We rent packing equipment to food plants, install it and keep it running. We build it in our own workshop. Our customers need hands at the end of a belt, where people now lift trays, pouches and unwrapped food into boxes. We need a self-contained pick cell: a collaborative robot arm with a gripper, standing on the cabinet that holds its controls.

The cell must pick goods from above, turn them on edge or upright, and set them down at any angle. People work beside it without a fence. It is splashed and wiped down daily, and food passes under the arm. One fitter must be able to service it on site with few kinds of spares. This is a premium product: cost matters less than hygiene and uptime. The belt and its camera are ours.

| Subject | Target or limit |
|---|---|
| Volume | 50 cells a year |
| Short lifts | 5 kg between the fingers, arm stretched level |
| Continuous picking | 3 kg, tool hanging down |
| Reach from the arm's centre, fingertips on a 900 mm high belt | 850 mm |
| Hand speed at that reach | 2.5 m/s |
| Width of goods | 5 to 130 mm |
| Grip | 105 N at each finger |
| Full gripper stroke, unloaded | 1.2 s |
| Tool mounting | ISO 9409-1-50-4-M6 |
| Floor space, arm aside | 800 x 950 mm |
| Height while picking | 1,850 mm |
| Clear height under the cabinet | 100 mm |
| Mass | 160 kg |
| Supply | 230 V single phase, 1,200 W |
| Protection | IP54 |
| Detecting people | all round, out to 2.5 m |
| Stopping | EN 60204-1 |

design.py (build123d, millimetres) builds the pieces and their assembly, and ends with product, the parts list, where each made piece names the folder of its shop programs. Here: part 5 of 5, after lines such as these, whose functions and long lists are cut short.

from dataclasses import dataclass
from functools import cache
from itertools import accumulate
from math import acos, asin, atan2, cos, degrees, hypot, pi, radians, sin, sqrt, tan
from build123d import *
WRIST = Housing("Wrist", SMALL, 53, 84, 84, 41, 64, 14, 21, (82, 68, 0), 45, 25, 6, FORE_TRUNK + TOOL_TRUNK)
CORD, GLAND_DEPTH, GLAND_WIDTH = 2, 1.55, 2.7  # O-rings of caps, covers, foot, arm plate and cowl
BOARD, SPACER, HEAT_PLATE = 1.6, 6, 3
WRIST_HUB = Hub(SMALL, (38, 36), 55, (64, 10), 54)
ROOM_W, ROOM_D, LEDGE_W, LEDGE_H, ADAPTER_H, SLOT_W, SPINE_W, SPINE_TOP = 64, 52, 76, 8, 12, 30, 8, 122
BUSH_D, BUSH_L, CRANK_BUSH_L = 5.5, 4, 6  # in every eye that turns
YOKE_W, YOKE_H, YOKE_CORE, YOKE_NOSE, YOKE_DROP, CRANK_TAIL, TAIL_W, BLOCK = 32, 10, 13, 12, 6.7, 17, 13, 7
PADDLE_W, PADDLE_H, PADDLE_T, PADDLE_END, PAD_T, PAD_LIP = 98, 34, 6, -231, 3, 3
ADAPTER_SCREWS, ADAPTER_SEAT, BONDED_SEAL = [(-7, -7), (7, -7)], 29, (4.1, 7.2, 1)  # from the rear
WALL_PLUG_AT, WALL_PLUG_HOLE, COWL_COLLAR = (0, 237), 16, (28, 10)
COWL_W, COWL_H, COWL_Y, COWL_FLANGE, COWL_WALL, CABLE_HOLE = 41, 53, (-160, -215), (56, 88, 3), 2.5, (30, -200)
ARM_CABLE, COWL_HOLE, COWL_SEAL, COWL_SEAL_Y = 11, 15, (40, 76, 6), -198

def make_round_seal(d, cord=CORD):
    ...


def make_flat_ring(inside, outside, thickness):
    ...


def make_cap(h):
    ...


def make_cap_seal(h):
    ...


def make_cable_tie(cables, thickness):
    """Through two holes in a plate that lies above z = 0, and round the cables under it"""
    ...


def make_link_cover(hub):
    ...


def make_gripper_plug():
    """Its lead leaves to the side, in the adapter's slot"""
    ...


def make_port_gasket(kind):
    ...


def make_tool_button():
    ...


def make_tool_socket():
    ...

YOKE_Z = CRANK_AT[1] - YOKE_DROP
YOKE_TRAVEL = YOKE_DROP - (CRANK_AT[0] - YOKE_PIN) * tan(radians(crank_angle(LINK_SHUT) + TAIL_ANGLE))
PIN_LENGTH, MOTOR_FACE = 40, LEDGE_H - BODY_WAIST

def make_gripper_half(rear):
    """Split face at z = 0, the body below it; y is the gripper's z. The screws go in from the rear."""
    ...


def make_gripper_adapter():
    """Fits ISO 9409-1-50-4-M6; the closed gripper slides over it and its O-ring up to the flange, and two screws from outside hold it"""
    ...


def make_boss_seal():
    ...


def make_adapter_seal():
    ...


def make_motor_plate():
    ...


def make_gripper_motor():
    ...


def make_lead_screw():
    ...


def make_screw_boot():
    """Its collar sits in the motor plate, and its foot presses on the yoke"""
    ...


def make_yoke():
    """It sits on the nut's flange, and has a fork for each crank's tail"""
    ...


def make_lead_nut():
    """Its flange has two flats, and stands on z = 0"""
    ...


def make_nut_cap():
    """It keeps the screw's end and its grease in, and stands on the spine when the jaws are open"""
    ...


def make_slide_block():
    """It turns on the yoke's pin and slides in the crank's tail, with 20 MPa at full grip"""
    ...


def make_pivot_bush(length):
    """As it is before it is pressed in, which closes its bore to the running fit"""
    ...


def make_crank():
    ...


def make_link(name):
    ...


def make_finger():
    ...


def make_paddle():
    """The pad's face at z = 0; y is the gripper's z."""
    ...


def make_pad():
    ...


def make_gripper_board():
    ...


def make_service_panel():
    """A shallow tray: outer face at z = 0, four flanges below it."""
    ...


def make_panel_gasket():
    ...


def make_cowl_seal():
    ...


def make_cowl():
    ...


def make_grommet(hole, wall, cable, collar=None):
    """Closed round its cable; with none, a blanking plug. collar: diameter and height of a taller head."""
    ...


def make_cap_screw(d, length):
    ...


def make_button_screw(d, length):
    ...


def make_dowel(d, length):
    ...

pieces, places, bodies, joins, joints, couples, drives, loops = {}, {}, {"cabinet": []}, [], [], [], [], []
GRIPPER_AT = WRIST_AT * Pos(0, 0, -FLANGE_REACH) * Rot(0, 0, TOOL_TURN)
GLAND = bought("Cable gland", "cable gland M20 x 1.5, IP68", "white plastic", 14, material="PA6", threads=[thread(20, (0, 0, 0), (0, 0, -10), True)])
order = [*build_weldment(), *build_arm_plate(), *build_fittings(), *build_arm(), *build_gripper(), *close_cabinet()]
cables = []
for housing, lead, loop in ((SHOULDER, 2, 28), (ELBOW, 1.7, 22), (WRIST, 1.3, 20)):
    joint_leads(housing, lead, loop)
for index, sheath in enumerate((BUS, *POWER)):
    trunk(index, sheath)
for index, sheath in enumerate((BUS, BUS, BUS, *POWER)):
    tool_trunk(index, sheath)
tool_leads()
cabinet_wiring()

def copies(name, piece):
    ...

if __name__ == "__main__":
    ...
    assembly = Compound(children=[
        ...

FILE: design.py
        *copies("Wrist cable tie", make_cable_tie(WRIST.trunks, HEAT_PLATE)),  # Wrist cable tie
        *copies("Wrist cap", make_cap(WRIST)),  # Wrist cap
        *copies("Wrist cap seal", make_cap_seal(WRIST)),  # Wrist cap seal
        *copies("Tool button", make_tool_button()),  # Tool button
        *copies("Tool socket", make_tool_socket()),  # Tool socket
        *copies("Button gasket", make_port_gasket("button")),  # Button gasket
        *copies("Socket gasket", make_port_gasket("socket")),  # Socket gasket
        *copies("Wrist cover", make_link_cover(WRIST_HUB)),  # Wrist cover
        *copies("Wrist cover seal", make_round_seal(WRIST_HUB.mouth - GLAND_DEPTH)),  # Wrist cover seal
        *copies("Gripper adapter", make_gripper_adapter()),  # Gripper adapter
        *copies("Boss seal", make_boss_seal()),  # Boss seal
        *copies("Adapter seal", make_adapter_seal()),  # Adapter seal
        *copies("Gripper plug", make_gripper_plug()),  # Gripper plug
        *copies("Pin 6x16", make_dowel(6, 16)),  # Pin 6x16
        *copies("Cap screw M6x14", make_cap_screw(6, 14)),  # Cap screw M6x14
        *copies("Gripper rear half", make_gripper_half(True)),  # Gripper rear half
        *copies("Gripper front half", make_gripper_half(False)),  # Gripper front half
        *copies("Cap screw M3x35", make_cap_screw(3, 35)),  # Cap screw M3x35
        *copies("Bonded seal", make_flat_ring(*BONDED_SEAL)),  # Bonded seal
        *copies("Cap screw M4x12", make_cap_screw(4, 12)),  # Cap screw M4x12
        *copies("Gripper board", make_gripper_board()),  # Gripper board
        *copies("Cap screw M2.5x6", make_cap_screw(2.5, 6)),  # Cap screw M2.5x6
        *copies("Motor plate", make_motor_plate()),  # Motor plate
        *copies("Gripper motor", make_gripper_motor()),  # Gripper motor
        *copies("Lead screw", make_lead_screw()),  # Lead screw
        *copies("Screw boot", make_screw_boot()),  # Screw boot
        *copies("Yoke", make_yoke()),  # Yoke
        *copies("Lead nut", make_lead_nut()),  # Lead nut
        *copies("Nut cap", make_nut_cap()),  # Nut cap
        *copies("Slide block", make_slide_block()),  # Slide block
        *copies("Pivot pin 4x28", make_dowel(4, 28)),  # Pivot pin 4x28
        *copies("Crank", make_crank()),  # Crank
        *copies("Inner link", make_link("Inner link")),  # Inner link
        *copies("Middle link", make_link("Middle link")),  # Middle link
        *copies("Outer link", make_link("Outer link")),  # Outer link
        *copies("Finger", make_finger()),  # Finger
        *copies("Paddle", make_paddle()),  # Paddle
        *copies("Pad", make_pad()),  # Pad
        *copies("Pivot bush", make_pivot_bush(BUSH_L)),  # Pivot bush
        *copies("Crank bush", make_pivot_bush(CRANK_BUSH_L)),  # Crank bush
        *copies("Button screw M3x12", make_button_screw(3, 12)),  # Button screw M3x12
        *copies("Pivot pin 4x22", make_dowel(4, 22)),  # Pivot pin 4x22
        *copies("Pivot pin 4x40", make_dowel(4, 40)),  # Pivot pin 4x40
        *copies("Cowl", make_cowl()),  # Cowl
        *copies("Cowl seal", make_cowl_seal()),  # Cowl seal
        *copies("Cowl grommet", make_grommet(COWL_HOLE, COWL_WALL, ARM_CABLE, COWL_COLLAR)),  # Cowl grommet
        *copies("Panel gasket", make_panel_gasket()),  # Panel gasket
        *copies("Service panel", make_service_panel()),  # Service panel
        *copies("Button screw M3x6", make_button_screw(3, 6)),  # Button screw M3x6
    ])

    product = {
        "name": "Cobot pick cell",
        "yearly": 50,
        "pieces": pieces,
        "bodies": bodies,
        "joins": joins,
        "joints": joints,
        "couples": couples,
        "loops": loops,
        "drives": drives,
        "stops": [{"joint": "yoke", "at": 0, "between": ["Nut cap-1", "Gripper rear half-1"]}],
        "springs": [{"copy": "Screw boot-1", "from": ["tool", list((GRIPPER_AT * Pos(0, 0, MOTOR_FACE - LEDGE_H)).position)],  # the bellows is squeezed between its two seats
                     "to": ["yoke", list((GRIPPER_AT * Pos(0, 0, YOKE_Z + YOKE_H / 2)).position)]}],
        "tools": [{"on": "Gripper rear half-1", "at": list((GRIPPER_AT * Pos(0, 0, PADDLE_END + PADDLE_H / 2)).position), "payload_kg": 5}],
        # Supply rails
        #   230 V 10 A: floor gland, isolator, breaker, filter, both supplies; the cord's earth has a screw of its own on the floor, and goes on to the filter, both supplies, the backplate and the service panel.
        #   48 V 20 A, 30 A peak: drive supply, 16 A breaker, two contactors in series, shunt regulator, the arm controller's soft start, arm cable, then the power trunk from board to board.
        #     Each board fuses the thinner trunk that leaves it (12, 7 and 2 A) and its brakes (1 A).
        #     The arm controller holds the arm's draw to 16 A by limiting speed and acceleration, not torque.
        #   24 V 10 A: logic supply, fused terminal block, then controller, computer, switch, I/O, fan, screen, safety controller and scanners.
        #   24 V 1 A: from the arm controller along the bus trunk, so that encoders and EtherCAT stay alive through a stop. 3.3 V: made on each board.
        #   24 V 2 A: made from 48 V on the tool board, for the gripper and the tool socket.
        # The bus trunk has eight cores: two EtherCAT pairs, 24 V, 0 V and two torque-off channels. The power trunk is two single cores. All are threaded with bare crimp contacts, which then click into their plugs.
        # The tool board takes no torque-off, so three pairs of the bus go on through J6: both EtherCAT pairs, and 24 V with 0 V (0.1 A).
        # Each housing's board drives two motors (25, 13 and 5 A at the crest) by their phase leads and measures each phase's current; two 48 V brakes, held at half voltage
        # once open and clamped at 75 V when they are switched off, and two read heads hang on its feedback plugs.
        # The gripper's board drives its brushless gear motor (3.5 A at full grip), measures its current, counts its Hall sensors and takes RS485 through the flange's socket from the tool board, which also reads the two tool buttons.
        # The stop button and the four scanners reach the safety controller in two channels, and each makes a stop of category 1 (EN 60204-1): the instant outputs tell the arm controller to
        # halt the arm under power and set the brakes; 0.5 s later the delayed outputs drop both torque-off channels. After the stop button they also drop both contactors,
        # whose mirror contacts are read back before the start button can close them again.
        # Either torque-off channel alone shuts the gate drivers and opens the brakes' circuit, whatever the motors feed back; the firmware reads the channels through 100k and can't hold one up.
        # The start button and the three lamps hang on the signal module; the lamps return to the terminal block's 0 V.
        # Trunks, feedback leads, scanner leads and the cord are drawn as their sheaths
        "cables": cables,
        "order": order,
        "show": [
            {"move": {"lift": 14, "bend": 2, "pitch": -16, "turn": -10}, "seconds": 1},
            {"move": {"grip": 2200}, "seconds": 0.7},
            {"move": {"lift": -4, "bend": -12, "pitch": 16}, "seconds": 0.9},
            {"move": {"base": -85, "roll": 35, "turn": 90}, "seconds": 1.2},
            {"move": {"lift": 22, "bend": -14, "roll": 0, "pitch": -8}, "seconds": 0.9},
            {"move": {"grip": 0}, "seconds": 0.6},
            {"move": {"base": 0, "lift": 0, "bend": 0, "pitch": 0, "turn": 0}, "seconds": 1.3},
        ],
        "spec": {"grams": 143000, "size": [None, None, 1660], "volts": 230, "watts": 1200, "ip": 54,
                 "work": [{"drive": "grip", "by": "motor", "out": "yoke", "travel": round(YOKE_TRAVEL, 1), "newtons": 1500, "rated": 1200}],
                 "loads": [{"on": f"Paddle-{k}", "newtons": 105, "way": list(face.z_dir), "at": list(face.from_local_coords((0, PADDLE_END + PADDLE_H / 2)))} for k, face in enumerate(map(Plane, places["Paddle"]), 1)]},
    }
